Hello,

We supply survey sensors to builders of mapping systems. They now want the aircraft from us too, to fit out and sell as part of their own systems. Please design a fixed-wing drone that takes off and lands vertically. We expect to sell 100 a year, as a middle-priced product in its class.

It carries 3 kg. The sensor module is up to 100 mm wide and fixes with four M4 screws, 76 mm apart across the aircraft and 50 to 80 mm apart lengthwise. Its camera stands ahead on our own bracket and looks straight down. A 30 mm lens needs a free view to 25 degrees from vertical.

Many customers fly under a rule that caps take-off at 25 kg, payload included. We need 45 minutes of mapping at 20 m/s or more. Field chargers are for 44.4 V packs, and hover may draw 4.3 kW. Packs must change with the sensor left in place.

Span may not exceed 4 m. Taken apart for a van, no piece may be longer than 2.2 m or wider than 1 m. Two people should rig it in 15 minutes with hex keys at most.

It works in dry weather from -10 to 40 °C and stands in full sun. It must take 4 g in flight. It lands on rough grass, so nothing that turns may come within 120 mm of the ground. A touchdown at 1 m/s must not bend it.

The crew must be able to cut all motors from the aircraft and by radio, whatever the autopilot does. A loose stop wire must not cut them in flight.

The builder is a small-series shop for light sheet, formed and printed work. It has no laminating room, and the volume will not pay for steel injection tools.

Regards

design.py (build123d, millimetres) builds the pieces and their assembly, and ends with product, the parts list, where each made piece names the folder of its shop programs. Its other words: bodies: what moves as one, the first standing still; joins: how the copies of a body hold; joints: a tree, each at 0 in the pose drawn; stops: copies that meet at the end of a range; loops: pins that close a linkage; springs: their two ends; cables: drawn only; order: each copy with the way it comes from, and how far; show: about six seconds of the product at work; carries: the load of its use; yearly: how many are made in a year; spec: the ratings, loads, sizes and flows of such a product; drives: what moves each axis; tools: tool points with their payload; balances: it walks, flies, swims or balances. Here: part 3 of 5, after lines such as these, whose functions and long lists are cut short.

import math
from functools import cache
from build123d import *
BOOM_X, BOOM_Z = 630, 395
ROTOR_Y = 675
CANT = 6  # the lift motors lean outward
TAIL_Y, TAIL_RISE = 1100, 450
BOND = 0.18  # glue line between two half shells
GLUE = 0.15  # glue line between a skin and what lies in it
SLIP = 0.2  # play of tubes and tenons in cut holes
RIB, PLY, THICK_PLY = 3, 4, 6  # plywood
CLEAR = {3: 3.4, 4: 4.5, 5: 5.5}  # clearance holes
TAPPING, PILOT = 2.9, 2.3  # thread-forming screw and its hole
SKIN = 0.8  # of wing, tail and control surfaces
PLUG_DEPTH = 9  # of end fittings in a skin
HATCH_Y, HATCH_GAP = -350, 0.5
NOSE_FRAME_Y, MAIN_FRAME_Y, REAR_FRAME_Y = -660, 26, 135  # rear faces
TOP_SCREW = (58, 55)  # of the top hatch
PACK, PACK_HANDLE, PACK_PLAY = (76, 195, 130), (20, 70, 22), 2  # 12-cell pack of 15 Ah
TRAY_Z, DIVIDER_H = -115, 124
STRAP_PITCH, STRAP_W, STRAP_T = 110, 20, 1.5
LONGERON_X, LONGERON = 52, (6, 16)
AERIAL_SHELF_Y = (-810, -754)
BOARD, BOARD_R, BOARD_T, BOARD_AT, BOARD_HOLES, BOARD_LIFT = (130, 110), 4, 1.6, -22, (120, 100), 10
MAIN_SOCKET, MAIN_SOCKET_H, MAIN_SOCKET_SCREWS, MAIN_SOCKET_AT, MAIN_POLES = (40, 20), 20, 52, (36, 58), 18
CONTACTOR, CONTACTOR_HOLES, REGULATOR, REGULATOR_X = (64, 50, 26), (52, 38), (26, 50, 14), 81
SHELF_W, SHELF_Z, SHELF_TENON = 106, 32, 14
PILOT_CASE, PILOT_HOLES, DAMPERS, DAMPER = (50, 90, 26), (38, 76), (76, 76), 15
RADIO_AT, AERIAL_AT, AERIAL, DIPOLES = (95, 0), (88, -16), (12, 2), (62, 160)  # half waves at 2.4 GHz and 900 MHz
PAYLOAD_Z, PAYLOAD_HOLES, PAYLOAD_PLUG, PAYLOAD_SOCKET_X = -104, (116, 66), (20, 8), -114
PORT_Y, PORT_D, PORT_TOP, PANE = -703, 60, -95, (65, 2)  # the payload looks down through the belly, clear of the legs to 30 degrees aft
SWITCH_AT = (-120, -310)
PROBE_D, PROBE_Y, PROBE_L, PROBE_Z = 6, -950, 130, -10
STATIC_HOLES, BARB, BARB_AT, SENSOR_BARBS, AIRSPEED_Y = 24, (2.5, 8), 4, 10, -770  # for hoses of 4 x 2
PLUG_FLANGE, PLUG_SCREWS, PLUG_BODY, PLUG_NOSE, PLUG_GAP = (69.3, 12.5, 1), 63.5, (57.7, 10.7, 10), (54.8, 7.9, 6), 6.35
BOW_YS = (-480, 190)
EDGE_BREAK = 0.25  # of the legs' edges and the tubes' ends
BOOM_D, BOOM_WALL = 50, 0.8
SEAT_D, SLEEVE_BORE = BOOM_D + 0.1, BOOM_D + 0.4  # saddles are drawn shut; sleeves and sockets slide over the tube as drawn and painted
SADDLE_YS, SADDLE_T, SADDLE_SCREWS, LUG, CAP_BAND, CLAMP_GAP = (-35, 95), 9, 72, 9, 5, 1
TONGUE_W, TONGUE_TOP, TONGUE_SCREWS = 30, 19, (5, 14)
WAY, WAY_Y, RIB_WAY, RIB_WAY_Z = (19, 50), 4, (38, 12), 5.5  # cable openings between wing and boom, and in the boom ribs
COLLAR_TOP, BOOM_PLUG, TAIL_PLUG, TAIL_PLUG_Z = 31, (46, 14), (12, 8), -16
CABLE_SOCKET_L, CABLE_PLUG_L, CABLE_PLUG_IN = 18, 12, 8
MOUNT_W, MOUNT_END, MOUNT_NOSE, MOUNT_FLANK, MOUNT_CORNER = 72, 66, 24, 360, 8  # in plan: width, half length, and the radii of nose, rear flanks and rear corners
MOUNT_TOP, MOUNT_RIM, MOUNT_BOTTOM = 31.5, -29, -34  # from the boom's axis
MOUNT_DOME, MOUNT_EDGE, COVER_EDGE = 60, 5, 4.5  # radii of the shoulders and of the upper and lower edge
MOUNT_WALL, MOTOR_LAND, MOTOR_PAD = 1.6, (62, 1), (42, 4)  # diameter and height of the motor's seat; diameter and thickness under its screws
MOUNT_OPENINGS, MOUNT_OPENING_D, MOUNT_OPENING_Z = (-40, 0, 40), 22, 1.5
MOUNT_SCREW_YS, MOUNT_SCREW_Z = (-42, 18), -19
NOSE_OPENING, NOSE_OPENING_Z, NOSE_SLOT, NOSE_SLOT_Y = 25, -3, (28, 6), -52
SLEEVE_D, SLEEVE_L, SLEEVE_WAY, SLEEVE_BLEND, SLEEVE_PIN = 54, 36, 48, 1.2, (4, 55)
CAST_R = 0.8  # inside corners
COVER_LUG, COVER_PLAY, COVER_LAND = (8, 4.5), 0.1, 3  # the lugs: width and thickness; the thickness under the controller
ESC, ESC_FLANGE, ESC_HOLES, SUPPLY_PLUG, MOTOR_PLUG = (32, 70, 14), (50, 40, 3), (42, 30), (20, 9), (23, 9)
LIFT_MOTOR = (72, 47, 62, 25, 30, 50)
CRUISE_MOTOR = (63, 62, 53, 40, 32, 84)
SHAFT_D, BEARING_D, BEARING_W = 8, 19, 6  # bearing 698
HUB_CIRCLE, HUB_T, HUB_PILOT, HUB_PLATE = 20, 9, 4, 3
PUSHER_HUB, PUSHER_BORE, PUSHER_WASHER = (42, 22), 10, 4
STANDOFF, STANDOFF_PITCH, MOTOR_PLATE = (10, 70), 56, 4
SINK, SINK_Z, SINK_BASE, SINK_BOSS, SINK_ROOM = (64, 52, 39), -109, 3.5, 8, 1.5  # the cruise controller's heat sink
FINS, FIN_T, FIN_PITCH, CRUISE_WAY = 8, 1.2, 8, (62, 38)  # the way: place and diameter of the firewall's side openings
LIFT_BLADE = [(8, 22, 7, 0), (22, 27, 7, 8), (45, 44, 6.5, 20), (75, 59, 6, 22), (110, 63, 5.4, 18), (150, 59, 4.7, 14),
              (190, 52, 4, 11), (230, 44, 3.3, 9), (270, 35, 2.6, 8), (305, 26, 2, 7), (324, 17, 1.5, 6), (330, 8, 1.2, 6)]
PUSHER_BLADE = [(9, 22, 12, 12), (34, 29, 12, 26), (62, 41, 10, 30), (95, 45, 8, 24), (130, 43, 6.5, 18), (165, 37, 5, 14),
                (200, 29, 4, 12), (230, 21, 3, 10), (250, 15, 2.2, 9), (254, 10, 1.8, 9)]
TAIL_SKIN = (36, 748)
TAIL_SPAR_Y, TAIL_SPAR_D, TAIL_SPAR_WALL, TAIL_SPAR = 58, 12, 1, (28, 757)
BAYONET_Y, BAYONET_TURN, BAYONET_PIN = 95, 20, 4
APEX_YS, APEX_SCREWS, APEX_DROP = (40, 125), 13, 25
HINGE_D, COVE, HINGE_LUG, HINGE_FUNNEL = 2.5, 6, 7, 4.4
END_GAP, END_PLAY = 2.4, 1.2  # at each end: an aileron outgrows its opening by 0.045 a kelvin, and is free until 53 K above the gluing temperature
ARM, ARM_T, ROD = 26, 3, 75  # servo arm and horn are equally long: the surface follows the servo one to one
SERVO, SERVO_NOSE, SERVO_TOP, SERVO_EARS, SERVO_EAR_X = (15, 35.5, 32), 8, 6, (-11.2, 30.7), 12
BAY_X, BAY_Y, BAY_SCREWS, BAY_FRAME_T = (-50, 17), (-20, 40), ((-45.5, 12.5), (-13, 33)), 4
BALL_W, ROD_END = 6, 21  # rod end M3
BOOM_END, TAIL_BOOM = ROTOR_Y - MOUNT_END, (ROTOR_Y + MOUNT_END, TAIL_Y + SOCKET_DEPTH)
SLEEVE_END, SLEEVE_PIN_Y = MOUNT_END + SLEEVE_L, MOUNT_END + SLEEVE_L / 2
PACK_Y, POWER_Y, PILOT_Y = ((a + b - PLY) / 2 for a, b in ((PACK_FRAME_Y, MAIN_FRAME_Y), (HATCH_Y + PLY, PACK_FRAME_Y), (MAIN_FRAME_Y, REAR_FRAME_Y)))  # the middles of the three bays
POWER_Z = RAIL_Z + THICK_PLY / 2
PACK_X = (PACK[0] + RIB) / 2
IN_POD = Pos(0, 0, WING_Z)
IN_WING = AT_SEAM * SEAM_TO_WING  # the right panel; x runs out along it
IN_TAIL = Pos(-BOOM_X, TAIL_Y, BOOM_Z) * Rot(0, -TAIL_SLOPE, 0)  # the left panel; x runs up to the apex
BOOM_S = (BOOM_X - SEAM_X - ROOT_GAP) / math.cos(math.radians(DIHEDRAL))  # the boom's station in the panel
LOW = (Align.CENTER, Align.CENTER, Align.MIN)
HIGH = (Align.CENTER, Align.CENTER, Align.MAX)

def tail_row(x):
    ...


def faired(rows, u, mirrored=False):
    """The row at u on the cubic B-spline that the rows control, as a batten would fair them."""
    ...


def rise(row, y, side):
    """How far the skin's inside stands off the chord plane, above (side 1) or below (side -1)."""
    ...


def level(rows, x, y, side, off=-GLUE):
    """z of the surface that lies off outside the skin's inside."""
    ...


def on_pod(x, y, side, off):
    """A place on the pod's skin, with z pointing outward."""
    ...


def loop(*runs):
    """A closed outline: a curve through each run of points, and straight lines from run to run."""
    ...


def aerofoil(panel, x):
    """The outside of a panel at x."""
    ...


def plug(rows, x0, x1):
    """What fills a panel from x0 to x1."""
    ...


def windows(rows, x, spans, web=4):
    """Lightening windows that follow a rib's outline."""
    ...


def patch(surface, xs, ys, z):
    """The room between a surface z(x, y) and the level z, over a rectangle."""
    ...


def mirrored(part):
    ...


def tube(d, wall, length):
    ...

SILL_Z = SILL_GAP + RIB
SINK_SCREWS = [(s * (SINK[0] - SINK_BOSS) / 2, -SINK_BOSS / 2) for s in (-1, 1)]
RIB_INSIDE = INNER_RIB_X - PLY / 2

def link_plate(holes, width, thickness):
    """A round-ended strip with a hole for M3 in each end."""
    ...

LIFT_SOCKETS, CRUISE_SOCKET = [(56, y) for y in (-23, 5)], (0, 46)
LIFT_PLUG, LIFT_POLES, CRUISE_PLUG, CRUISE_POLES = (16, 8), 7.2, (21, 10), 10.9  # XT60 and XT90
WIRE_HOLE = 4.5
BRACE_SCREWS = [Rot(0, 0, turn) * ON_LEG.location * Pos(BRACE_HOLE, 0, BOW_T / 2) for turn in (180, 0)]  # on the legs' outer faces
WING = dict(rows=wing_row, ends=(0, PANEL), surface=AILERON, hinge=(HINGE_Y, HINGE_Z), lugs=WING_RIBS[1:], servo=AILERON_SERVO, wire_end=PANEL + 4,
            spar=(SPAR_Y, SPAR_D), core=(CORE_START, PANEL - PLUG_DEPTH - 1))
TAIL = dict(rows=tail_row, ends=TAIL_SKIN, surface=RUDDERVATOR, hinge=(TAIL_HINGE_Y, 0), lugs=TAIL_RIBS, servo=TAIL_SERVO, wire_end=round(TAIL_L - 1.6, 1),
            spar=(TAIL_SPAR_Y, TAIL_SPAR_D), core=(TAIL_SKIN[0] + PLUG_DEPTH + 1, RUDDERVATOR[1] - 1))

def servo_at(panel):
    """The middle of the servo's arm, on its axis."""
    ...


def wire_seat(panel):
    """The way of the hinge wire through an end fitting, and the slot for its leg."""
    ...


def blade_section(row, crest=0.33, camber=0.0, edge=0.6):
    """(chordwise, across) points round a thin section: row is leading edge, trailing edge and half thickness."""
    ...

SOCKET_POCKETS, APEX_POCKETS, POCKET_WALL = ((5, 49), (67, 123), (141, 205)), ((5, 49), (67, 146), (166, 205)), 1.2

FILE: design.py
def make_left_apex_fitting():
    """Closes the panel at the apex, where its origin lies; x and z are the aircraft's."""
    panel = Pos(0, -TAIL_Y, -BOOM_Z - TAIL_RISE) * IN_TAIL
    with BuildPart() as fitting:
        add(Solid.extrude(Face(aerofoil(TAIL, TAIL_SKIN[1] + GLUE)), (50, 0, 0)).moved(panel))
        add(plug(tail_row, TAIL_SKIN[1] - PLUG_DEPTH, TAIL_SKIN[1] + 1).moved(panel))
        with BuildSketch(Plane(panel * Plane.YZ.offset(TAIL_SKIN[1] - PLUG_DEPTH).location)):
            add(windows(tail_row, 0, APEX_POCKETS, POCKET_WALL))
        extrude(amount=70, mode=Mode.SUBTRACT)
        with BuildSketch(Plane.XY.offset(-APEX_DROP)):
            with Locations([(0, y) for y in APEX_YS]):
                SlotCenterToCenter(APEX_SCREWS, 10)
        extrude(amount=APEX_DROP - 9)
        split(bisect_by=Plane.YZ, keep=Keep.BOTTOM)
        with Locations([(-APEX_SCREWS / 2, y, -APEX_DROP) for y in APEX_YS]):
            Cylinder(2, 6, align=LOW, mode=Mode.SUBTRACT)
        with Locations(panel * Location((TAIL_SPAR[1] + 3, TAIL_SPAR_Y, 0), (0, 90, 0))):
            Cylinder((TAIL_SPAR_D + SLIP) / 2, 30, align=HIGH, mode=Mode.SUBTRACT)  # the spar slides here as the skins warm and cool
        add(wire_seat(TAIL).moved(panel), mode=Mode.SUBTRACT)  # the legs of the two wires keep each other in
    return fitting.part


def make_right_apex_fitting():
    return mirrored(make_left_apex_fitting())


def make_apex_plate():
    return link_plate(APEX_SCREWS, 10, 2)


# ---------------------------------------------------------------- ailerons and ruddervators
# x runs along the hinge, y aft in the surface's middle plane.

def surface_size(panel, x):
    """Inner radius of the nose, and the length from the hinge to the trailing edge."""
    row, y = panel["rows"](x), panel["hinge"][0]
    return (rise(row, y, 1) + rise(row, y, -1) - BOND) / 2, row[2] - y


def surface_ends(panel):
    return panel["surface"][0] + END_GAP, panel["surface"][1] - END_GAP


def droop(panel):
    return math.degrees(math.atan2(panel["hinge"][1], surface_size(panel, sum(panel["surface"]) / 2)[1]))


def surface_line(panel, x, off):
    """(y, z) of the nose's front, top and end, and of the trailing edge, off outside the skin's inside."""
    r, length = surface_size(panel, x)
    lean = math.asin(r / length)
    return [(-r - off, 0), (0, r + off), ((r + off) * math.sin(lean), (r + off) * math.cos(lean)), (length + off * math.sin(lean), off * math.cos(lean))]


def surface_section(panel, x, side):
    inner, outer = ([Vector(x, y, side * (z + BOND / 2)) for y, z in surface_line(panel, x, off)] for off in (0, SKIN))
    straight = [*inner[2:], inner[3] + Vector(0, SKIN / 0.8, 0), *outer[:1:-1]]
    return Wire([Edge.make_three_point_arc(*inner[:3]), *(Edge.make_line(a, b) for a, b in zip(straight, straight[1:])),
                 Edge.make_three_point_arc(*outer[2::-1]), Edge.make_line(outer[0], inner[0])])


HORN_SLOT, LUG_SLOT = (7.5, 21, 4.4), (-8, 14, 6.5)  # middle, length and width


def surface_slots(panel, side):
    """For the hinge lugs, and in the lower skin for the horn."""
    with BuildSketch() as slots:
        for x, (y, length, width) in [(x, LUG_SLOT) for x in panel["lugs"]] + [(panel["servo"], HORN_SLOT)] * (side < 0):
            with Locations((x, y)):
                SlotOverall(length, width, rotation=90)
    return slots.sketch


def surface_skin(panel, side):
    with BuildPart() as skin:
        add(Solid.make_loft([surface_section(panel, x, side) for x in surface_ends(panel)], ruled=True))
        extrude(surface_slots(panel, side), amount=20, both=True, mode=Mode.SUBTRACT)
    return skin.part


def make_right_aileron_upper_skin():
    return surface_skin(WING, 1)


def make_right_aileron_lower_skin():
    return surface_skin(WING, -1)


def make_left_aileron_upper_skin():
    return mirrored(make_right_aileron_upper_skin())


def make_left_aileron_lower_skin():
    return mirrored(make_right_aileron_lower_skin())


def make_ruddervator_upper_skin():
    return surface_skin(TAIL, 1)


def make_ruddervator_lower_skin():
    return surface_skin(TAIL, -1)


def surface_rib_face(panel, x):
    front, top, end, tail = (Vector(p) for p in surface_line(panel, x, -0.05))
    tail = end + (tail - end) * (1 - 0.9 / end.Y)
    below = lambda p: Vector(p.X, -p.Y)
    return Face(Wire([Edge.make_three_point_arc(end, front, below(end)), Edge.make_line(below(end), below(tail)), Edge.make_line(below(tail), tail), Edge.make_line(tail, end)]))


END_RIB = 6
BESIDE_LUG = END_RIB + RIB + 0.5  # from a hinge lug to the far face of the rib beside it


def end_rib(panel, x):
    """A bearing of the surface on the hinge wire; at the surface's ends its boss, toward +z, takes the thrust."""
    with BuildPart() as rib:
        extrude(surface_rib_face(panel, x), amount=END_RIB, dir=(0, 0, -1))
        Cylinder(3, END_GAP - END_PLAY, align=LOW)
        with Locations(Pos(0, 0, END_GAP - END_PLAY), Location((0, 0, -END_RIB), (180, 0, 0))):
            CounterSinkHole(HINGE_D / 2 + 0.12, HINGE_FUNNEL / 2, 2 * END_RIB, 90)
    return rib.part


def make_inner_aileron_rib():
    return end_rib(WING, surface_ends(WING)[0] + END_RIB)

def make_middle_aileron_rib():
    return end_rib(WING, WING["lugs"][0] + BESIDE_LUG)


def make_outer_aileron_rib():
    return end_rib(WING, surface_ends(WING)[1])


def make_ruddervator_rib():
    return end_rib(TAIL, surface_ends(TAIL)[0])


def horn(panel):
    """A rib whose arm stands out through the lower skin."""
    eye = Vector(0, -ARM).rotate(Axis.Z, droop(panel))
    with BuildPart() as rib:
        with BuildSketch():
            add(surface_rib_face(panel, panel["servo"] + ARM_T / 2))
            Polygon((1.5, -3), (1.5, -9), (eye.X - 4.4, eye.Y), (eye.X + 4.4, eye.Y - 0.9), (14, -8), (14, -3), align=None)
            with Locations(eye):
                Circle(4.5)
                Circle(1.55, mode=Mode.SUBTRACT)
        extrude(amount=ARM_T / 2, both=True)
        with Locations([Rot(turn, 0, 0) * Pos(0, 0, ARM_T / 2) for turn in (0, 180)]):
            CounterSinkHole(HINGE_D / 2 + 0.12, HINGE_FUNNEL / 2, ARM_T, 90)
    return rib.part


def make_aileron_horn():
    return horn(WING)


def make_ruddervator_horn():
    return horn(TAIL)


# ---------------------------------------------------------------- servo bays; the origin lies on the servo's axis

COVER_IN = 1.2  # how far the cover stands inside the skin
BAY_HOLES = [(x, y) for x in BAY_SCREWS[0] for y in BAY_SCREWS[1]]


def underside(panel, off):
    at = servo_at(panel)
    return lambda x, y: level(panel["rows"], at.X + x, at.Y + y, -1, off) - at.Z


def bay_layer(panel, outer, inner, grow):
    """The layer between two offsets of the lower skin, over the bay's opening grown by grow."""
    size = [ends[1] - ends[0] + 2 * grow for ends in (BAY_X, BAY_Y)]
    wide = [(ends[0] - 12, ends[1] + 12) for ends in (BAY_X, BAY_Y)]
    with BuildPart() as layer:
        with BuildSketch():
            with Locations((sum(BAY_X) / 2, sum(BAY_Y) / 2)):
                RectangleRounded(*size, 5 + grow)
        extrude(amount=-20)
        add(patch(underside(panel, outer), *wide, -30), mode=Mode.SUBTRACT)
        add(patch(underside(panel, inner), *wide, 10), mode=Mode.SUBTRACT)
    return layer.part


def bay_screw(panel, x, y):
    """Where the head of a cover screw seats."""
    return Vector(x, y, underside(panel, SKIN - 0.4)(x, y))


def servo_cover(panel):
    """Flush in the lower skin; the servo is screwed to its two posts."""
    with BuildPart() as cover:
        add(bay_layer(panel, SKIN, -COVER_IN, 0))
        for y in SERVO_EARS:
            foot = underside(panel, 0)(-SERVO_EAR_X, y)
            with Locations((-SERVO_EAR_X - 6, y, foot)):
                Box(8, 6, 4 - foot, align=LOW)
            with Locations(Location((-SERVO_EAR_X, y, 0), (0, 90, 0))):
                Cylinder(PILOT / 2, 24, mode=Mode.SUBTRACT)
        with BuildSketch():
            RectangleRounded(ARM_T + 3, 27, 2.5)
        extrude(amount=-20, mode=Mode.SUBTRACT)
        with Locations([bay_screw(panel, *at) for at in BAY_HOLES]):
            Cylinder(1.6, 8, mode=Mode.SUBTRACT)
            Cylinder(3, 3, align=HIGH, mode=Mode.SUBTRACT)
    return cover.part


def servo_frame(panel):
    """Glued inside the lower skin round the bay"""
    with BuildPart() as frame:
        add(bay_layer(panel, -GLUE, -BAY_FRAME_T, 4))
        with Locations([bay_screw(panel, *at) + (0, 0, 2.5) for at in BAY_HOLES]):
            Cylinder(3.3, 8.5, align=LOW)
        add(bay_layer(panel, 2, -COVER_IN - 0.03, 0.3), mode=Mode.SUBTRACT)
        with BuildSketch():
            with Locations((sum(BAY_X) / 2, sum(BAY_Y) / 2)):
                RectangleRounded(BAY_X[1] - BAY_X[0] - 17, BAY_Y[1] - BAY_Y[0] - 8, 2)
        extrude(amount=20, both=True, mode=Mode.SUBTRACT)
        with Locations(BAY_HOLES):
            Cylinder(PILOT / 2, 40, mode=Mode.SUBTRACT)
    return frame.part


def make_right_wing_servo_cover():
    return servo_cover(WING)


def make_left_wing_servo_cover():
    return mirrored(servo_cover(WING))


def make_left_tail_servo_cover():
    return servo_cover(TAIL)


def make_right_tail_servo_cover():
    return mirrored(servo_cover(TAIL))


def make_right_wing_servo_frame():
    return servo_frame(WING)


def make_left_wing_servo_frame():
    return mirrored(servo_frame(WING))


def make_left_tail_servo_frame():
    return servo_frame(TAIL)


def make_right_tail_servo_frame():
    return mirrored(servo_frame(TAIL))


# ---------------------------------------------------------------- booms, saddles and motor mounts

BAYONET_SLOT = BAYONET_PIN + 1.2
BAYONET_X = BOOM_D / 2 * math.sin(math.radians(BAYONET_TURN / 2))
KEY_D, KEY_L, KEY_Z, KEY_HOLE = 5, 12, 21.5, 5.1
PIN_STATIONS = (SLEEVE_PIN_Y - ROTOR_Y, ROTOR_Y - SLEEVE_PIN_Y, ROTOR_Y + SLEEVE_PIN_Y)


def boom_way():
    """The cable opening in a boom's top"""
    with BuildSketch() as opening:
        with Locations((0, WAY_Y)):
            RectangleRounded(*WAY, 6)
    return opening.face()


def bayonet_slot():
    """The L-slot in the top of the right tail boom"""
    y = TAIL_Y + BAYONET_Y
    with BuildSketch() as slot:
        with Locations((0, y)):
            SlotCenterToCenter(2 * BAYONET_X, BAYONET_SLOT)
        with Locations((BAYONET_X, y + 15)):
            SlotCenterToCenter(30, BAYONET_SLOT, rotation=90)
    return slot.face()


def pin_holes(*stations):
    """(place with z pointing out of the wall, diameter) for the sleeves' cross pins, on the right side."""
    return [(Pos(0, y, 0) * Rot(0, CANT + 90 * s, 0), SLEEVE_PIN[0] + 0.1) for y in stations for s in (-1, 1)]


BOOM_HOLES, TAIL_BOOM_HOLES = [*pin_holes(*PIN_STATIONS[:2]), *((Pos(0, y, 0), KEY_D + 0.3) for y in SADDLE_YS)], pin_holes(PIN_STATIONS[2])


def boom_tube(ends, slot, holes):
    with BuildPart() as boom:
        with BuildSketch(Plane.XZ.offset(-ends[0])):
            Circle(BOOM_D / 2)
            Circle(BOOM_D / 2 - BOOM_WALL, mode=Mode.SUBTRACT)
        extrude(amount=ends[0] - ends[1])
        chamfer(boom.edges().filter_by(GeomType.CIRCLE), EDGE_BREAK)
        extrude(slot, amount=BOOM_D, dir=(0, 0, 1), mode=Mode.SUBTRACT)
        for place, d in holes:
            with Locations(place):
                Cylinder(d / 2, BOOM_D, align=LOW, mode=Mode.SUBTRACT)
    return boom.part


def make_right_boom():
    """From the front mount to the rear mount."""
    return boom_tube((-BOOM_END, BOOM_END), boom_way(), BOOM_HOLES)


def make_left_boom():
    return mirrored(make_right_boom())


def make_right_tail_boom():
    """From the rear mount into the tail's socket."""
    return boom_tube(TAIL_BOOM, bayonet_slot(), TAIL_BOOM_HOLES)


def make_left_tail_boom():
    return mirrored(make_right_tail_boom())


SADDLE_HALF, SADDLE_EYE = SADDLE_SCREWS / 2 + 6, (41, 10)  # the eye: its height and diameter
ON_SADDLE = Pos(BOOM_X, 0, BOOM_Z) * Plane.XZ.location
TONGUE = ON_SADDLE.inverse() * IN_WING * Pos(BOOM_S, 0, 0) * Plane.XZ.location  # the chord plane, as the saddle sees it


def make_saddle():
    """Seats the boom; its tongue is screwed between the two boom ribs. The origin lies on the boom's axis."""
    tongue = [(TONGUE * Pos(s * TONGUE_W / 2, z)).position for s, z in ((1, -19), (1, TONGUE_TOP), (-1, TONGUE_TOP), (-1, -19))]
    lug = [(SADDLE_HALF, CLAMP_GAP / 2), (SADDLE_HALF, LUG + 1), (SADDLE_HALF - 11, LUG + 1)]
    with BuildPart() as saddle:
        with BuildSketch() as side:
            Polygon(*lug, *((p.X, p.Y) for p in tongue), *((-x, y) for x, y in lug[::-1]), align=None)
            fillet(side.vertices().filter_by_position(Axis.Y, LUG, 40).filter_by(lambda v: abs(v.X) < SADDLE_HALF - 1), 7)
            fillet(side.vertices().filter_by(lambda v: v.Y > 50 or abs(v.X) > SADDLE_HALF - 1), 1.5)
            Circle(SEAT_D / 2, mode=Mode.SUBTRACT)
            with Locations((0, SADDLE_EYE[0])):
                Circle(SADDLE_EYE[1] / 2, mode=Mode.SUBTRACT)
        extrude(amount=SADDLE_T / 2, both=True)
        with Locations(Plane.XZ):
            Cylinder(KEY_HOLE / 2, SADDLE_EYE[0], align=HIGH, mode=Mode.SUBTRACT)
            with GridLocations(SADDLE_SCREWS, 0, 2, 1):
                Cylinder(2, 2 * (LUG + 6), mode=Mode.SUBTRACT)
        with Locations([TONGUE * Location((0, z, 0), (0, 90, 0)) for z in TONGUE_SCREWS]):
            Cylinder(2, TONGUE_W, mode=Mode.SUBTRACT)
    return saddle.part


def make_saddle_cap():
    with BuildPart() as cap:
        with BuildSketch() as side:
            Circle(SEAT_D / 2 + CAP_BAND)
            Rectangle(2 * SADDLE_HALF, 2 * LUG + CLAMP_GAP)
            split(bisect_by=Plane.XZ.offset(CLAMP_GAP / 2))
            fillet(side.vertices().filter_by(lambda v: 1 < abs(v.X) < SADDLE_HALF - 1 and v.Y < -LUG), 3.5)
            fillet(side.vertices().filter_by(lambda v: abs(v.X) > SADDLE_HALF - 1), 1.5)
            Circle(SEAT_D / 2, mode=Mode.SUBTRACT)
        extrude(amount=SADDLE_T / 2, both=True)
        with Locations(Plane.XZ), GridLocations(SADDLE_SCREWS, 0, 2, 1):
            Cylinder(CLEAR[4] / 2, 4 * LUG, mode=Mode.SUBTRACT)
    return cap.part


# A mount's origin lies on the boom's axis, under the motor. A sense of -1 is its front end, 1 its rear end.
MOTOR_KEYHOLE = 12
FRONT_FLANK = ((MOUNT_W / 2) ** 2 + (MOUNT_END - MOUNT_NOSE) ** 2 - MOUNT_NOSE ** 2) / (MOUNT_W - 2 * MOUNT_NOSE)  # the radius that runs into the nose's
FRONT_SLEEVES, REAR_SLEEVES = (1,), (-1, 1)


def toward(sense):
    return Rot(-90 * sense, 0, 0)


def on_mount(y, z, side):
    """A place on a mount's flank, with z pointing outward and y up."""
    radius = FRONT_FLANK if y < 0 else MOUNT_FLANK
    across = math.sqrt(radius ** 2 - y ** 2)
    return Plane((side * (MOUNT_W / 2 - radius + across), y, z), (-y, side * across, 0), (side * across, y, 0)).location


COVER_SCREWS = [on_mount(y, MOUNT_SCREW_Z, side) for y in MOUNT_SCREW_YS for side in (-1, 1)]


def mount_plan(inset):
    """Egg-shaped, widest under the motor."""
    widest, end = (MOUNT_W / 2 - inset, 0), MOUNT_END - inset
    turn = math.degrees(math.asin((MOUNT_END - MOUNT_NOSE) / (FRONT_FLANK - MOUNT_NOSE)))
    with BuildSketch() as plan:
        with BuildLine():
            front = JernArc(widest, (0, -1), FRONT_FLANK - inset, -turn)
            rear = JernArc(widest, (0, 1), MOUNT_FLANK - inset, math.degrees(math.asin(end / (MOUNT_FLANK - inset))))
            mirror(about=Plane.YZ)
            RadiusArc(front @ 1, (-(front @ 1).X, (front @ 1).Y), MOUNT_NOSE - inset)
            Line(rear @ 1, (-(rear @ 1).X, (rear @ 1).Y))
        make_face()
        fillet(plan.vertices().group_by(Axis.Y)[-1], MOUNT_CORNER - inset)
    return plan.sketch


def mount_body(inset):
    """Flat under the motor, with shoulders that fall away all round."""
    crown = MOUNT_TOP - MOTOR_LAND[1] - inset
    with BuildPart() as body:
        with BuildSketch(Plane.YZ):
            with BuildLine():
                dome = JernArc((MOTOR_LAND[0] / 2, crown), (1, 0), MOUNT_DOME - inset, -60)
                Polyline(dome @ 1, ((dome @ 1).X, MOUNT_RIM), (0, MOUNT_RIM), (0, crown), dome @ 0)
            make_face()
        revolve(axis=Axis.Z)
        extrude(mount_plan(inset), amount=MOUNT_W, both=True, mode=Mode.INTERSECT)
        fillet(body.edges().filter_by(GeomType.BSPLINE), MOUNT_EDGE - inset)
    return body.part


def mount_outside(sleeves):
    with BuildPart() as outside:
        add(mount_body(0))
        with Locations([toward(sense) for sense in sleeves]):
            Cylinder(SLEEVE_D / 2, SLEEVE_END, align=LOW)
        fillet(outside.edges(Select.NEW), SLEEVE_BLEND)
        Cylinder(MOTOR_LAND[0] / 2, MOUNT_TOP, align=LOW)
    return outside.part


def mount_room():
    with BuildPart() as room:
        add(mount_body(MOUNT_WALL))
        with Locations((0, 0, MOUNT_TOP)):
            Cylinder(MOTOR_PAD[0] / 2, MOTOR_PAD[1], align=HIGH, mode=Mode.SUBTRACT)
        fillet(room.edges(Select.NEW), CAST_R)
    return room.part


def side_openings(ys):
    with BuildSketch(Plane.YZ) as openings:
        with Locations([(y, MOUNT_OPENING_Z) for y in ys]):
            Circle(MOUNT_OPENING_D / 2)
    return openings.sketch


def mount(sleeves, openings):
    """Houses a lift controller, which the air through its openings cools. Each tube is bonded into its sleeve, against a shoulder, and cross-pinned."""
    with BuildPart() as housing:
        add(mount_outside(sleeves))
        add(mount_room(), mode=Mode.SUBTRACT)
        extrude(side_openings(openings), amount=MOUNT_W, both=True, mode=Mode.SUBTRACT)
        for sense in sleeves:
            with Locations(toward(sense) * Pos(0, 0, SLEEVE_END)):
                CounterBoreHole(SLEEVE_WAY / 2, SLEEVE_BORE / 2, SLEEVE_L, SLEEVE_END)
            with Locations(Location((0, sense * SLEEVE_PIN_Y, 0), (0, 90, 0))):
                Cylinder(SLEEVE_PIN[0] / 2, MOUNT_W, mode=Mode.SUBTRACT)
        Cylinder(MOTOR_KEYHOLE / 2, MOUNT_W, align=LOW, mode=Mode.SUBTRACT)
        with PolarLocations(LIFT_MOTOR[4] / 2, 4, 45):
            Cylinder(CLEAR[4] / 2, MOUNT_W, align=LOW, mode=Mode.SUBTRACT)
        with Locations(COVER_SCREWS):
            Hole(CLEAR[3] / 2, 2 * MOUNT_WALL)
    return housing.part


def nose_opening():
    with BuildPart() as opening:
        with Locations(Pos(0, MOUNT_NOSE / 2 - MOUNT_END, NOSE_OPENING_Z) * toward(-1)):
            Cylinder(NOSE_OPENING / 2, SLEEVE_L, align=LOW)
    return opening.part


def nose_slot():
    with BuildPart() as slot:
        with BuildSketch(Plane.XY.offset(MOUNT_TOP)):
            with Locations((0, NOSE_SLOT_Y)):
                SlotOverall(*NOSE_SLOT)
        extrude(amount=-MOUNT_TOP / 2)
    return slot.part


def make_front_mount():
    """The opening in its nose and the slot in its shoulder take in the cooling air."""
    with BuildPart() as housing:
        add(mount(FRONT_SLEEVES, MOUNT_OPENINGS))
        add([nose_opening(), nose_slot()], mode=Mode.SUBTRACT)
    return housing.part


def make_rear_mount():
    return mount(REAR_SLEEVES, MOUNT_OPENINGS[1:])


ESC_SEAT = MOUNT_BOTTOM + COVER_LAND


def cover_dish(inset):
    with BuildPart() as dish:
        with BuildSketch(Plane.XY.offset(MOUNT_BOTTOM + inset)):
            add(mount_plan(inset))
        extrude(amount=MOUNT_RIM - MOUNT_BOTTOM - inset)
        fillet(dish.edges().group_by(Axis.Z)[0], COVER_EDGE - inset)
    return dish.part


def cover_blank():
    """The dish, with the controller's land and four lugs that stand inside the mount's wall."""
    (width, thickness), foot = COVER_LUG, MOUNT_BOTTOM + MOUNT_WALL / 2
    with BuildPart() as lugs:
        with BuildSketch(*COVER_SCREWS):
            Circle(width / 2)
            Rectangle(width, MOUNT_SCREW_Z - foot, align=(Align.CENTER, Align.MAX))
        extrude(amount=-MOUNT_WALL - COVER_PLAY - thickness)
        with BuildPart(mode=Mode.INTERSECT):
            add(cover_dish(MOUNT_WALL / 2))
            with BuildSketch(Plane.XY.offset(MOUNT_RIM)):
                add(mount_plan(MOUNT_WALL + COVER_PLAY))
            extrude(amount=-MOUNT_RIM)
    with BuildPart() as cover:
        add(cover_dish(0))
        add(cover_dish(MOUNT_WALL), mode=Mode.SUBTRACT)
        with BuildSketch(Plane.XY.offset(foot)):
            RectangleRounded(*ESC_FLANGE[:2], 4)
        extrude(amount=ESC_SEAT - foot)
        fillet(cover.edges(Select.NEW), CAST_R)
        add(lugs.part)
    return cover.part


def make_mount_cover():
    """The mount's floor. It is the heat sink of the controller on it: with the mount, in the rotor's wash, it sheds 30 W at 25 K."""
    with BuildPart() as cover:
        add(cover_blank())
        with Locations(COVER_SCREWS):
            Hole(1.5, MOUNT_WALL + COVER_LUG[1] + 1)
        with Locations((0, 0, ESC_SEAT)), GridLocations(*ESC_HOLES, 2, 2):
            Hole(1.5, COVER_LAND)
    return cover.part


def make_socket_collar():
    """Glued into the boom's cable opening; the boom's socket is potted in it"""
    top = Plane.XY.offset(COLLAR_TOP)
    with BuildPart() as collar:
        with BuildSketch(top):
            RectangleRounded(WAY[0] + 6, WAY[1] + 6, 8)
        extrude(amount=-15)
        Cylinder(SEAT_D / 2, 2 * WAY[1], rotation=(90, 0, 0), mode=Mode.SUBTRACT)
        with BuildSketch(top):
            RectangleRounded(WAY[0] - 0.5, WAY[1] - 0.5, 5.75)
        extrude(amount=-10)
        with BuildSketch(top):
            RectangleRounded(BOOM_PLUG[1] + SLIP, BOOM_PLUG[0] + SLIP, 2)
        extrude(amount=-15, mode=Mode.SUBTRACT)
    return collar.part


def make_socket_clip():
    """Glued into the boom's end; it holds the socket of the tail's servo lead"""
    with BuildPart() as clip:
        with BuildSketch(Plane.XZ):
            Circle(BOOM_D / 2 - BOOM_WALL - 0.03)
            with Locations((0, TAIL_PLUG_Z + TAIL_PLUG[1] / 2 + 2.5)):
                Rectangle(TAIL_PLUG[0] + 5, BOOM_D, align=(Align.CENTER, Align.MAX), mode=Mode.INTERSECT)
            with Locations((0, TAIL_PLUG_Z)):
                RectangleRounded(TAIL_PLUG[0] + SLIP, TAIL_PLUG[1] + SLIP, 2, mode=Mode.SUBTRACT)
        extrude(amount=CABLE_SOCKET_L)
    return clip.part


def make_hub_plate():
    with BuildPart() as plate:
        with BuildSketch():
            Circle(HUB_CIRCLE / 2 + 5)
            Circle(HUB_PILOT / 2 + 0.15, mode=Mode.SUBTRACT)
            with PolarLocations(HUB_CIRCLE / 2, 4, 45):
                Circle(CLEAR[3] / 2, mode=Mode.SUBTRACT)
        extrude(amount=HUB_PLATE)
    return plate.part


# ---------------------------------------------------------------- cruise drive

STANDOFF_THREAD, STANDOFF_CHAMFER, WASHER_CHAMFER = 12, 0.5, 1.5


def make_motor_standoff():
    with BuildPart() as standoff:
        Cylinder(STANDOFF[0] / 2, STANDOFF[1], align=LOW)
        chamfer(standoff.edges().filter_by(GeomType.CIRCLE), STANDOFF_CHAMFER)
        with Locations((0, 0, 0), (0, 0, STANDOFF[1])):
            Cylinder(2, 2 * STANDOFF_THREAD, mode=Mode.SUBTRACT)
            Cylinder(1.65, 2 * (STANDOFF_THREAD + 3), mode=Mode.SUBTRACT)
    return standoff.part


def make_motor_plate():
    with BuildPart() as plate:
        with BuildSketch():
            Circle(CRUISE_MOTOR[4] / 2 + 8)
            for angle in (45, -45):
                SlotCenterToCenter(STANDOFF_PITCH * math.sqrt(2), 14, rotation=angle)
            Circle(MOTOR_KEYHOLE / 2, mode=Mode.SUBTRACT)
            with GridLocations(STANDOFF_PITCH, STANDOFF_PITCH, 2, 2):
                Circle(CLEAR[4] / 2, mode=Mode.SUBTRACT)
            with PolarLocations(CRUISE_MOTOR[4] / 2, 4, 45):
                Circle(CLEAR[4] / 2, mode=Mode.SUBTRACT)
        extrude(amount=MOTOR_PLATE)
    return plate.part


def sink_section():
    with BuildSketch() as section:
        Rectangle(SINK[0], SINK_BASE, align=(Align.CENTER, Align.MAX))
        with GridLocations(FIN_PITCH, 0, FINS, 1):
            Rectangle(FIN_T, SINK[2], align=(Align.CENTER, Align.MAX))
        with Locations(SINK_SCREWS):
            Rectangle(SINK_BOSS, SINK_BOSS)
    return section.face()


def make_heat_sink():
    """The cruise controller lies on it, on thermal paste. Its fins stand out of the cowl's floor into the air that the pusher draws: 1.3 K/W, or 40 K at 30 W."""
    with BuildPart() as sink:
        extrude(Plane.XZ * sink_section(), amount=SINK[1] / 2, both=True)
        with GridLocations(*ESC_HOLES[::-1], 2, 2):
            Cylinder(1.5, 2 * SINK_BASE, mode=Mode.SUBTRACT)
        with Locations(Plane.XZ.offset(SINK[1] / 2)), Locations(SINK_SCREWS):
            Cylinder(2, 2 * STANDOFF_THREAD, mode=Mode.SUBTRACT)
            Cylinder(1.65, 2 * (STANDOFF_THREAD + 3), mode=Mode.SUBTRACT)
    return sink.part


def make_pusher_washer():
    with BuildPart() as washer:
        Cylinder(PUSHER_HUB[0] / 2 - 3, PUSHER_WASHER, align=LOW)
        chamfer(washer.edges().group_by(Axis.Z)[-1], WASHER_CHAMFER)
        Cylinder((PUSHER_BORE + SLIP) / 2, PUSHER_WASHER, align=LOW, mode=Mode.SUBTRACT)
    return washer.part


# ---------------------------------------------------------------- bought units

MOTOR_FOOT, MOTOR_THREAD = 8, 7


def bearing_zs(motor):
    return 2, motor[1] - 7 - BEARING_W


def motor_base(motor):
    """Mounting face on z = 0, with the tube that holds both bearings."""
    d, height, _, _, circle, _ = motor
    with BuildPart() as base:
        Cylinder(d / 2 - 1, MOTOR_FOOT, align=LOW)
        chamfer(base.edges().group_by(Axis.Z)[0], 2.5)
        with Locations((0, 0, 3)):
            Cylinder(d / 2 - 3, MOTOR_FOOT, align=LOW, mode=Mode.SUBTRACT)
        with PolarLocations(d * 0.34, 4):
            Cylinder(d * 0.08, MOTOR_FOOT, mode=Mode.SUBTRACT)
        Cylinder(BEARING_D / 2 + 2.5, height - 7, align=LOW)
        with PolarLocations(circle / 2, 4, 45):
            Cylinder(4, MOTOR_FOOT, align=LOW)
            Cylinder(2, MOTOR_THREAD, align=LOW, mode=Mode.SUBTRACT)
        Cylinder(BEARING_D / 2 - 1.5, height, align=LOW, mode=Mode.SUBTRACT)
        Cylinder(BEARING_D / 2, bearing_zs(motor)[0] + BEARING_W, align=LOW, mode=Mode.SUBTRACT)
        with Locations((0, 0, bearing_zs(motor)[1])):
            Cylinder(BEARING_D / 2, BEARING_W, align=LOW, mode=Mode.SUBTRACT)
    return base.part


def motor_stator(motor):
    _, height, d, stack, _, _ = motor
    with BuildPart() as stator:
        with Locations((0, 0, MOTOR_FOOT + 3.5)):
            Cylinder(d / 2, stack, align=LOW)
        with Locations((0, 0, MOTOR_FOOT + 0.5)):
            Cylinder(d / 2 - 2, stack + 6, align=LOW)  # the coils stand out above and below
        Cylinder(BEARING_D / 2 + 2.5, 2 * height, mode=Mode.SUBTRACT)
        with PolarLocations(d * 0.42, 18):
            Box(d * 0.3, 1.6, 2 * height, mode=Mode.SUBTRACT)
    return stator.part


def motor_bell(motor):
    """Steel ring, magnets, spoked cap, shaft and its clip."""
    d, height, stator, stack, _, _ = motor
    r = d / 2
    with BuildPart() as bell:
        with BuildSketch(Plane.XZ):
            Polygon((r - 2, MOTOR_FOOT + 0.5), (r, MOTOR_FOOT + 0.5), (r, height - 5), (r - 4, height - 1), (15, height), (0, height), (0, 0.8), (6, 0.8), (6, 2), (SHAFT_D / 2, 2),
                    (SHAFT_D / 2, height - 7), (5.5, height - 7), (5.5, height - 5), (15, height - 4), (r - 5, height - 3.5), (r - 2, height - 6.5), align=None)
        revolve(axis=Axis.Z)
        with Locations((0, 0, MOTOR_FOOT + 3.5)), PolarLocations((stator / 2 + 0.5 + r - 1.5) / 2, 20):
            Box(r - 2 - stator / 2, stator * 0.13, stack, align=LOW)
        with Locations((0, 0, height)), PolarLocations((r + 12.5) / 2, 6):
            Cylinder((r - 22.5) / 2 + 0.5, 10, mode=Mode.SUBTRACT)
    return bell.part


def make_lift_motor_base():
    return motor_base(LIFT_MOTOR)


def make_lift_motor_stator():
    return motor_stator(LIFT_MOTOR)


def make_lift_motor_bell():
    height, seat = LIFT_MOTOR[1], LIFT_MOTOR[5]
    with BuildPart() as bell:
        add(motor_bell(LIFT_MOTOR))
        with Locations((0, 0, height - 1)):
            Cylinder(HUB_CIRCLE / 2 + 4.5, seat - height + 1, align=LOW)
            Cylinder(HUB_PILOT / 2, seat - height + HUB_T + HUB_PLATE + 6, align=LOW)
        with Locations((0, 0, seat)), PolarLocations(HUB_CIRCLE / 2, 4, 45):
            Hole(1.5, 8)
    return bell.part


def make_cruise_motor_base():
    return motor_base(CRUISE_MOTOR)


def make_cruise_motor_stator():
    return motor_stator(CRUISE_MOTOR)


PUSHER_STUD = PUSHER_HUB[1] + PUSHER_WASHER + 14


def make_cruise_motor_bell():
    height, seat = CRUISE_MOTOR[1], CRUISE_MOTOR[5]
    with BuildPart() as bell:
        add(motor_bell(CRUISE_MOTOR))
        with Locations((0, 0, height - 1)):
            Cylinder(10, seat - height, align=LOW)
        with Locations((0, 0, seat)):
            Cylinder(PUSHER_HUB[0] / 2 - 3, 6, align=HIGH)
            Cylinder(PUSHER_BORE / 2, PUSHER_STUD, align=LOW)
    return bell.part


def bearing_ring(outer):
    track = (SHAFT_D + BEARING_D) / 4
    with BuildPart() as ring:
        with BuildSketch(Plane.XZ):
            with Locations((track + 0.3 if outer else SHAFT_D / 2, 0)):
                Rectangle(BEARING_D / 2 - track - 0.3 if outer else track - SHAFT_D / 2 - 1, BEARING_W, align=Align.MIN)
            with Locations((track, BEARING_W / 2)):
                Circle(1.6 if outer else 1.57, mode=Mode.SUBTRACT if outer else Mode.ADD)
        revolve(axis=Axis.Z)
    return ring.part


def make_bearing_outer_ring():
    return bearing_ring(True)


def make_bearing_inner_ring():
    return bearing_ring(False)


def blades(rows, z, camber):
    """Two blades that turn counter-clockwise and pull toward +z."""
    sections = []
    for r, chord, thickness, angle in (faired(rows, k) for k in range(len(rows))):
        points = [Vector(r, -y, across).rotate(Axis.X, angle) + (0, 0, z) for y, across in blade_section((-0.4 * chord, 0.6 * chord, thickness / 2), camber=camber * min(r / 60, 1))]
        sections.append(loop(points))
    blade = Solid.make_loft(sections)
    return [blade, blade.rotate(Axis.Z, 180)]


def make_ccw_propeller():
    with BuildPart() as propeller:
        Cylinder(HUB_CIRCLE / 2 + 6, HUB_T, align=LOW)
        add(blades(LIFT_BLADE, HUB_T / 2 - 0.3, 0.7))
        with Locations((0, 0, HUB_T)):
            Hole(HUB_PILOT / 2 + 0.03, HUB_T)
            with PolarLocations(HUB_CIRCLE / 2, 4, 45):
                Hole(1.55, HUB_T)
    return propeller.part


def make_cw_propeller():
    return mirrored(make_ccw_propeller())


def make_pusher_propeller():
    with BuildPart() as propeller:
        Cylinder(PUSHER_HUB[0] / 2, PUSHER_HUB[1], align=LOW)
        add(blades(PUSHER_BLADE, PUSHER_HUB[1] / 2, 0.3))
        Cylinder(PUSHER_BORE / 2 + 0.03, PUSHER_HUB[1], align=LOW, mode=Mode.SUBTRACT)
    return propeller.part


def case(size, radius=3, sockets=()):
    """The case of a bought module on z = 0; sockets: (x, y, z, width, depth, height) of its recesses."""
    with BuildPart() as unit:
        with BuildSketch():
            RectangleRounded(*size[:2], radius)
        extrude(amount=size[2])
        chamfer(unit.edges().group_by(Axis.Z)[-1], radius / 3)
        for socket in sockets:
            with Locations(socket[:3]):
                Box(*socket[3:], mode=Mode.SUBTRACT)
    return unit.part


ESC_SOCKETS = [Pos(0, s * ESC[1] / 2, ESC[2] / 2) * Rot(-90 * s, 0, 0) for s in (1, -1)]  # for supply and signal, and for the motor


def make_speed_controller():
    with BuildPart() as unit:
        add(case(ESC))
        with BuildSketch():
            RectangleRounded(*ESC_FLANGE[:2], 4)
            with GridLocations(*ESC_HOLES, 2, 2):
                Circle(CLEAR[3] / 2, mode=Mode.SUBTRACT)
        extrude(amount=ESC_FLANGE[2])
        with Locations((0, 0, ESC[2])), GridLocations(4, 0, 7, 1):
            Box(2, ESC[1] - 20, 5, mode=Mode.SUBTRACT)  # fins
        for place, size in zip(ESC_SOCKETS, (SUPPLY_PLUG, MOTOR_PLUG)):
            with BuildSketch(Plane(place)):
                add(keyed((size[0] - 3, size[1] - 3)))
            extrude(amount=-CABLE_PLUG_IN, mode=Mode.SUBTRACT)
    return unit.part


PILOT_SOCKETS = (-22.5, -7.5, 7.5, 22.5)


def make_autopilot():
    w, length, height = PILOT_CASE
    with BuildPart() as unit:
        add(case((w, length, 16), sockets=[(s * w / 2, y, 8, 4, 11, 5) for s in (-1, 1) for y in PILOT_SOCKETS] + [(0, s * length / 2, 8, 26, 4, 6) for s in (-1, 1)]))
        add(case((38, 38, height), 5))
        with GridLocations(*PILOT_HOLES, 2, 2):
            Hole(1.5, 6)
    return unit.part


GNSS, RADIO, RECEIVER, AIRSPEED = (50, 16), (32, 52, 12), (24, 42, 12), (20, 26, 10)


def make_satellite_receiver():
    with BuildPart() as unit:
        Cylinder(GNSS[0] / 2, GNSS[1], align=LOW)
        fillet(unit.edges().group_by(Axis.Z)[-1], 6)
    return unit.part


def make_telemetry_radio():
    return case(RADIO, sockets=[(0, -RADIO[1] / 2, 6, 12, 4, 5)])


def make_command_receiver():
    return case(RECEIVER, sockets=[(0, -RECEIVER[1] / 2, 6, 12, 4, 5)])


def make_airspeed_sensor():
    with BuildPart() as unit:
        add(case(AIRSPEED, 2, [(AIRSPEED[0] / 2, 0, 5, 3, 8, 4)]))
        with Locations((0, 0, AIRSPEED[2])), GridLocations(SENSOR_BARBS, 0, 2, 1):
            Cylinder(BARB[0] / 2, BARB[1], align=LOW)
    return unit.part


def make_nose_probe():
    """The bore in its tip leads to the barb at its end, and its ring of static holes to the barb at its side."""
    with BuildPart() as probe:
        Cylinder(PROBE_D / 2, PROBE_L, align=LOW)
        fillet(probe.edges().group_by(Axis.Z)[-1], 1.8)
        Cylinder(BARB[0] / 2, BARB[1], align=HIGH)
        Cylinder(0.75, 2 * PROBE_L, mode=Mode.SUBTRACT)
        with Locations(Location((0, 0, BARB_AT), (0, 90, 0)) * Pos(0, 0, PROBE_D / 2 - 1)):
            Cylinder(BARB[0] / 2, BARB[1] + 1, align=LOW)
            Cylinder(0.75, BARB[1] + 1, align=LOW, mode=Mode.SUBTRACT)
        with Locations((0, 0, PROBE_L - STATIC_HOLES)), PolarLocations(PROBE_D / 2, 6):
            Cylinder(0.4, 2, rotation=(0, 90, 0), mode=Mode.SUBTRACT)
    return probe.part


def make_contactor():
    with BuildPart() as unit:
        add(case(CONTACTOR))
        with GridLocations(*CONTACTOR_HOLES, 2, 2):
            Hole(1.5, 7)
    return unit.part


def make_servo_regulator():
    return case(REGULATOR)


def make_window_pane():
    with BuildPart() as pane:
        Cylinder(PANE[0] / 2, PANE[1], align=HIGH)
    return pane.part


def make_battery():
    with BuildPart() as pack:
        Box(*PACK, align=LOW)
        fillet(pack.edges(), 5)
        with BuildSketch(Plane.YZ):
            with Locations((0, PACK[2])):
                RectangleRounded(PACK_HANDLE[1], 2 * PACK_HANDLE[2], 12)
                RectangleRounded(PACK_HANDLE[1] - 4, 2 * PACK_HANDLE[2] - 4, 10, mode=Mode.SUBTRACT)
        extrude(amount=PACK_HANDLE[0] / 2, both=True)
    return pack.part


def make_battery_strap():
    half, top, low = PACK_X + PACK[0] / 2, RIB + PACK[2], -LONGERON[1]
    right = [(LONGERON_X + LONGERON[0] / 2, low), (half, 0), (half, top)]
    with BuildPart() as strap:
        with BuildSketch(Plane.XZ):
            inner = Polygon(*right, *((-x, z) for x, z in right[::-1]), align=None)
            offset(amount=STRAP_T)
            add(inner, mode=Mode.SUBTRACT)
        extrude(amount=STRAP_W / 2, both=True)
    return strap.part


def flanged_socket(size, screws, depth, back, flange=2):
    """Its flange stands on z = 0, and its leads leave under the panel."""
    with BuildPart() as socket:
        with BuildSketch():
            RectangleRounded(screws + 8, size[1] + 3, 3)
            with GridLocations(screws, 0, 2, 1):
                Circle(1.6, mode=Mode.SUBTRACT)
        extrude(amount=flange)
        with BuildSketch(Plane.XY.offset(-depth)):
            RectangleRounded(*size, 2)
        extrude(amount=depth + back)
    return socket.part


def keyed(size):
    """The keyed nose of a plug, a trapezoid."""
    with BuildSketch() as nose:
        Trapezoid(*size, 78)
        fillet(nose.vertices(), 1.5)
    return nose.sketch


def d_shape(size, grow=0):
    with BuildSketch() as shape:
        Trapezoid(size[0] + 2 * grow, size[1] + 2 * grow, 80)
        fillet(shape.vertices(), 2 + grow)
    return shape.sketch


def d_sub():
    """The flange lies under z = 0, and the rear body stands on it."""
    with BuildPart() as unit:
        with BuildSketch():
            RectangleRounded(*PLUG_FLANGE[:2], 2)
            with GridLocations(PLUG_SCREWS, 0, 2, 1):
                Circle(1.55, mode=Mode.SUBTRACT)
        extrude(amount=-PLUG_FLANGE[2])
        extrude(d_shape(PLUG_BODY), amount=PLUG_BODY[2], dir=(0, 0, 1))
    return unit.part


def make_wing_socket():
    with BuildPart() as socket:
        add(d_sub())
        extrude(d_shape(PLUG_NOSE), amount=PLUG_FLANGE[2] + PLUG_NOSE[2], dir=(0, 0, -1))
    return socket.part


def make_wing_plug():
    with BuildPart() as unit:
        add(d_sub())
        with BuildSketch(Plane.XY.offset(-PLUG_FLANGE[2])):
            add(d_shape(PLUG_NOSE, 0.7))
            add(d_shape(PLUG_NOSE, 0.3), mode=Mode.SUBTRACT)
        extrude(amount=PLUG_NOSE[2], dir=(0, 0, -1))
    return unit.part


MAIN_PLUG_L, MAIN_PLUG_IN = 26, 14


def make_main_socket():
    with BuildPart() as socket:
        add(flanged_socket(MAIN_SOCKET, MAIN_SOCKET_SCREWS, RIB, MAIN_SOCKET_H))
        with BuildSketch(Plane.XY.offset(MAIN_SOCKET_H)):
            add(keyed((MAIN_SOCKET[0] - 3, MAIN_SOCKET[1] - 3)))
        extrude(amount=-MAIN_PLUG_IN, mode=Mode.SUBTRACT)
    return socket.part


def cable_plug(size, length, depth):
    with BuildPart() as unit:
        add(case((*size, length), 2))
        extrude(keyed((size[0] - 2.95, size[1] - 2.95)), amount=depth - 1, dir=(0, 0, -1))
    return unit.part


def cable_socket(size):
    """Its face lies in z = 0, and its leads leave at the bottom."""
    with BuildPart() as socket:
        with BuildSketch():
            RectangleRounded(*size, 2)
        extrude(amount=-CABLE_SOCKET_L)
        extrude(keyed((size[0] - 3, size[1] - 3)), amount=CABLE_PLUG_IN, dir=(0, 0, -1), mode=Mode.SUBTRACT)
    return socket.part


def make_main_plug():
    return cable_plug(MAIN_SOCKET, MAIN_PLUG_L, MAIN_PLUG_IN)

def board_socket(size, poles):
    """Stands on the board at z = 0; its two pins are soldered into it."""
    with BuildPart() as socket:
        add(cable_socket(size).moved(Pos(0, 0, CABLE_SOCKET_L)))
        with GridLocations(poles, 0, 2, 1):
            Cylinder((WIRE_HOLE - SLIP) / 2, BOARD_T + 1, align=HIGH)
    return socket.part


def make_lift_socket():
    return board_socket(LIFT_PLUG, LIFT_POLES)


def make_lift_plug():
    return cable_plug(LIFT_PLUG, CABLE_PLUG_L, CABLE_PLUG_IN)


def make_cruise_socket():
    return board_socket(CRUISE_PLUG, CRUISE_POLES)


def make_cruise_plug():
    return cable_plug(CRUISE_PLUG, CABLE_PLUG_L, CABLE_PLUG_IN)


def make_supply_plug():
    return cable_plug(SUPPLY_PLUG, CABLE_PLUG_L, CABLE_PLUG_IN)


def make_motor_plug():
    return cable_plug(MOTOR_PLUG, CABLE_PLUG_L, CABLE_PLUG_IN)


def make_payload_socket():
    return cable_socket(PAYLOAD_PLUG)


def make_boom_socket():
    return cable_socket(BOOM_PLUG)


def make_boom_plug():
    return cable_plug(BOOM_PLUG, CABLE_PLUG_L, CABLE_PLUG_IN)


def make_tail_lead_socket():
    return cable_socket(TAIL_PLUG)


def make_tail_lead_plug():
    return cable_plug(TAIL_PLUG, CABLE_PLUG_L, CABLE_PLUG_IN)


def make_grommet():
    """Lines the way of a motor's leads through the mount's wall"""
    with BuildPart() as sleeve:
        Cylinder(MOUNT_OPENING_D / 2 + 1.5, 1, align=LOW)
        Cylinder(MOUNT_OPENING_D / 2 + 0.2, 4, align=HIGH)
        Cylinder(MOUNT_OPENING_D / 2 - 1.5, 10, mode=Mode.SUBTRACT)
    return sleeve.part


def panel_bush(d, body, length):
    """The body lies under z = 0, inside the skin; its threaded bush stands out."""
    with BuildPart() as unit:
        Cylinder(body[0] / 2, body[1], align=HIGH)
        Cylinder(d / 2, length, align=LOW)
    return unit.part


def make_arming_switch():
    with BuildPart() as switch:
        add(panel_bush(7, (9.5, 15), 4))
        Cylinder(2.2, 6, align=LOW)
    return switch.part


def make_switch_nut():
    return nut(7, 10, 2)


def make_command_aerial():
    return case((AERIAL[0], DIPOLES[0], AERIAL[1]), 2)


def make_telemetry_aerial():
    return case((AERIAL[0], DIPOLES[1], AERIAL[1]), 2)


def make_damper():
    with BuildPart() as damper:
        Cylinder(DAMPER / 2, DAMPER, align=LOW)
        with Locations((0, 0, DAMPER / 2)):
            Cylinder(2, DAMPER + 20)
    return damper.part


def make_board_standoff():
    return nut(3, 5.5, BOARD_LIFT)


# The servo's z is its axis, from the middle of the arm toward the case; y runs along the case.

def make_servo_case():
    w, length, height = SERVO
    with BuildPart() as servo:
        with BuildSketch(Plane.XY.offset(SERVO_TOP)):
            with Locations((0, -SERVO_NOSE)):
                RectangleRounded(w, length, 2, align=(Align.CENTER, Align.MIN))
        extrude(amount=height)
        with BuildSketch(Plane.XY.offset(SERVO_EAR_X)):
            with Locations((0, sum(SERVO_EARS) / 2)):
                RectangleRounded(w - 3, SERVO_EARS[1] - SERVO_EARS[0] + 6, 2)
            with Locations([(0, y) for y in SERVO_EARS]):
                Circle(1.55, mode=Mode.SUBTRACT)
        extrude(amount=2)
        with Locations((0, 0, SERVO_TOP)):
            Cylinder(6, 3)
            Cylinder(3.03, 20, mode=Mode.SUBTRACT)
    return servo.part


def make_servo_output():
    with BuildPart() as output:
        Cylinder(3, SERVO_TOP + 9.9, align=LOW)
        Cylinder(1.5, 7, align=LOW, mode=Mode.SUBTRACT)
    return output.part


def make_servo_arm():
    """It points along +x."""
    with BuildPart() as arm:
        with BuildSketch():
            Polygon((0, -5.5), (ARM, -4), (ARM, 4), (0, 5.5), align=None)
            Circle(5.5)
            with Locations((ARM, 0)):
                Circle(4)
                Circle(1.55, mode=Mode.SUBTRACT)
        extrude(amount=ARM_T / 2, both=True)
        Cylinder(5.5, 3.5, align=LOW)
        Cylinder(3, 3.5, align=LOW, mode=Mode.SUBTRACT)
        Cylinder(1.6, 2 * ARM_T, mode=Mode.SUBTRACT)
    return arm.part


BALL_D = 7.94


def make_rod_end():
    """The ball's bore runs along y, the shank down -z."""
    with BuildPart() as body:
        Cylinder(6, 4.5, rotation=(90, 0, 0))
        with Locations((0, 0, -ROD_END)):
            Cylinder(2.9, ROD_END - 5, align=LOW)
            add(nut(3, 6, 3))
            Cylinder(1.5, 10, align=LOW, mode=Mode.SUBTRACT)
        Sphere(BALL_D / 2 + 0.03, mode=Mode.SUBTRACT)
    return body.part


def make_rod_ball():
    with BuildPart() as ball:
        Sphere(BALL_D / 2)
        Box(BALL_D, BALL_W, BALL_D, mode=Mode.INTERSECT)
        Cylinder(1.5, BALL_W, rotation=(90, 0, 0), mode=Mode.SUBTRACT)
    return ball.part


# ---------------------------------------------------------------- standard parts

def screw(d, length, kind):
    """The head bears on z = 0 and the shank points down."""
    head, high = {"cap": (1.5 * d + 1, d), "button": (1.9 * d, 0.55 * d), "tapping": (5.5, 2.4), "sunk": (2.24 * d, 0)}[kind]
    tip = [(0, -length), (0.3, -length), (d / 2, 0.8 * d - length)] if kind == "tapping" else [(0, -length), (0.38 * d, -length), (d / 2, 0.12 * d - length)]
    crown = {"cap": [(d / 2, 0), (head / 2, 0), (head / 2, 0.9 * high), (0.45 * head, high)],
             "button": [(d / 2, 0), (head / 2, 0), (head / 2, 0.15 * high), (0.45 * head, 0.4 * high), (0.33 * head, 0.8 * high), (0.22 * head, high)],
             "tapping": [(d / 2, 0), (head / 2, 0), (head / 2, 1.4), (1.8, high)], "sunk": [(d / 2, (d - head) / 2), (head / 2, 0)]}[kind]
    with BuildPart() as part:
        with BuildSketch(Plane.XZ):
            Polygon(*tip, *crown, (0, high), align=None)
        revolve(axis=Axis.Z)
        with BuildSketch(Plane.XY.offset(high)):
            if kind == "tapping":
                Rectangle(2.8, 0.6)
                Rectangle(0.6, 2.8)
            else:
                RegularPolygon(d * (0.4 if kind == "cap" else 0.32), 6, major_radius=False)
        extrude(amount=-0.4 * d, mode=Mode.SUBTRACT)
    return part.part


def lock_nut(d):
    return nut(d, *{3: (5.5, 2.4, 1.6), 4: (7, 3.2, 1.8), 5: (8, 4.7, 1.5), 10: (16, 8.4, 3)}[d])


def nut(d, flats, height, collar=0):
    with BuildPart() as part:
        with BuildSketch():
            RegularPolygon(flats / 2, 6, major_radius=False)
        extrude(amount=height)
        if collar:
            Cylinder(0.47 * flats, height + collar, align=LOW)
        Cylinder(d / 2, height + collar, align=LOW, mode=Mode.SUBTRACT)
    return part.part


def washer(d):
    bore, outside, thickness = {4: (4.3, 9, 0.8), 5: (5.3, 10, 1)}[d]
    return tube(outside, (outside - bore) / 2, thickness)


def pin(d, length):
    with BuildPart() as part:
        Cylinder(d / 2, length, align=LOW)
        chamfer(part.edges().filter_by(GeomType.CIRCLE), d / 10)
    return part.part


def insert(d, length):
    with BuildPart() as part:
        Cylinder(d / 2 + 0.5, length, align=HIGH)
        Cylinder(d / 2, length, align=HIGH, mode=Mode.SUBTRACT)
    return part.part


PUSHROD = 50


def make_pushrod():
    with BuildPart() as rod:
        Cylinder(1.5, PUSHROD, align=HIGH)
    return rod.part


def thumb_screw(d, length):
    height = 2 * d + 1.5
    with BuildPart() as part:
        with Locations((0, 0, height)):
            Cylinder(2 * d, d - 0.5, align=HIGH)
            with PolarLocations(2 * d, 24):
                Box(0.6, 0.6, 2 * d, rotation=(0, 0, 45), mode=Mode.SUBTRACT)
        Cylinder(d, height - 1, align=LOW)
        Cylinder(d / 2, length, align=HIGH)
    return part.part


# ---------------------------------------------------------------- where the pieces stand; of a pair, the left one comes first

ACROSS, ALONG, FLIP, SPANWISE = Plane.XZ.location, Plane.YZ.location, Rot(180, 0, 0), Rot(0, 90, 0)


def opposite(place, even="x"):
    """The same place on the other side, for a piece that is symmetric, or mirrored, along its own axis even."""
    plane = Plane(place)
    image = lambda v, axis: Vector(-v.X, v.Y, v.Z) * (-1 if axis == even else 1)
    return Plane(image(plane.origin, None), image(plane.x_dir, "x"), image(plane.z_dir, "z")).location


def pair(*places, even="x"):
    others = [opposite(place, even) for place in places]
    return [*others, *places] if places[0].position.X > 0 else [*places, *others]


def each(places, *spots):
    return [place * spot for place in places for spot in spots]


def grid(dx, dy, z=0, turn=Location()):
    return [Pos(x, y, z) * turn for x in sorted({-dx / 2, dx / 2}) for y in sorted({-dy / 2, dy / 2})]


def circle(d, z, turn=Location()):
    return [Rot(0, 0, 45 + 90 * k) * Pos(d / 2, 0, z) * turn for k in range(4)]


def at_frame(y):
    return IN_POD * Pos(0, y, 0) * ACROSS


def ribs_at(panel, *xs):
    return pair(*(panel * Pos(x, 0, 0) * ALONG for x in xs), even="z")


def in_panels(places, even="x"):
    """In the left and right wing, then in the left and right tail."""
    return pair(*each([IN_WING], *places(WING)), even=even) + pair(*each([IN_TAIL], *places(TAIL)), even=even)


def on_hinge(panel):
    return Pos(0, *panel["hinge"]) * Rot(-droop(panel), 0, 0)


def on_servo(panel):
    return Pos(servo_at(panel)) * Rot(0, -90, 0)


def on_rod(panel):
    """The middle of the pushrod; y runs along the hinge, z aft."""
    return Plane(servo_at(panel) + ((ARM_T + BALL_W) / 2, ROD / 2, -ARM), (0, 0, 1), (0, 1, 0)).location


AT_HATCH_FRAME = at_frame(HATCH_Y + PLY)
ON_TRAY = IN_POD * Pos(0, POWER_Y, POWER_Z + RIB)
# Every keyed two-pole socket has plus on its own -x side. So the left main socket is turned round, and the four lift sockets stand alike.
AT_MAIN_SOCKETS = [ON_TRAY * Pos(s * MAIN_SOCKET_AT[0], MAIN_SOCKET_AT[1]) * Rot(0, 0, 90 - 90 * s) for s in (-1, 1)]
AT_PACKS = pair(IN_POD * Pos(PACK_X, PACK_Y, TRAY_Z + RIB))
AT_BOARD = ON_TRAY * Pos(0, BOARD_AT, BOARD_LIFT)
AT_LIFT_SOCKETS = [AT_BOARD * Pos(s * x, y, BOARD_T) * Rot(0, 0, 90) for s in (-1, 1) for x, y in LIFT_SOCKETS]
AT_CRUISE_SOCKET = AT_BOARD * Pos(*CRUISE_SOCKET, BOARD_T)
AT_PILOT = IN_POD * Pos(0, PILOT_Y, SHELF_Z + 2 * RIB + DAMPER)
AT_RADIOS = pair(IN_POD * Pos(-RIB_INSIDE, *RADIO_AT) * ALONG * Rot(0, 0, 180))
AT_AERIALS = pair(at_frame(REAR_FRAME_Y) * Pos(*AERIAL_AT, PLY))
AT_GNSS = IN_POD * Pos(0, sum(AERIAL_SHELF_Y) / 2, -SILL_Z)
AT_AIRSPEED = IN_POD * Pos(0, AIRSPEED_Y, -SILL_Z - RIB) * FLIP
AT_PAYLOAD = IN_POD * Pos(0, BOW_YS[0], PAYLOAD_Z)
AT_BOWS = [Pos(0, y, 0) for y in BOW_YS]
AT_BRACE_SCREWS = each(AT_BOWS, *BRACE_SCREWS)
AT_TOP_SCREWS = pair(IN_POD * on_pod(*TOP_SCREW, 1, 0))
AT_SWITCH = IN_POD * on_pod(*SWITCH_AT, -1, 0)
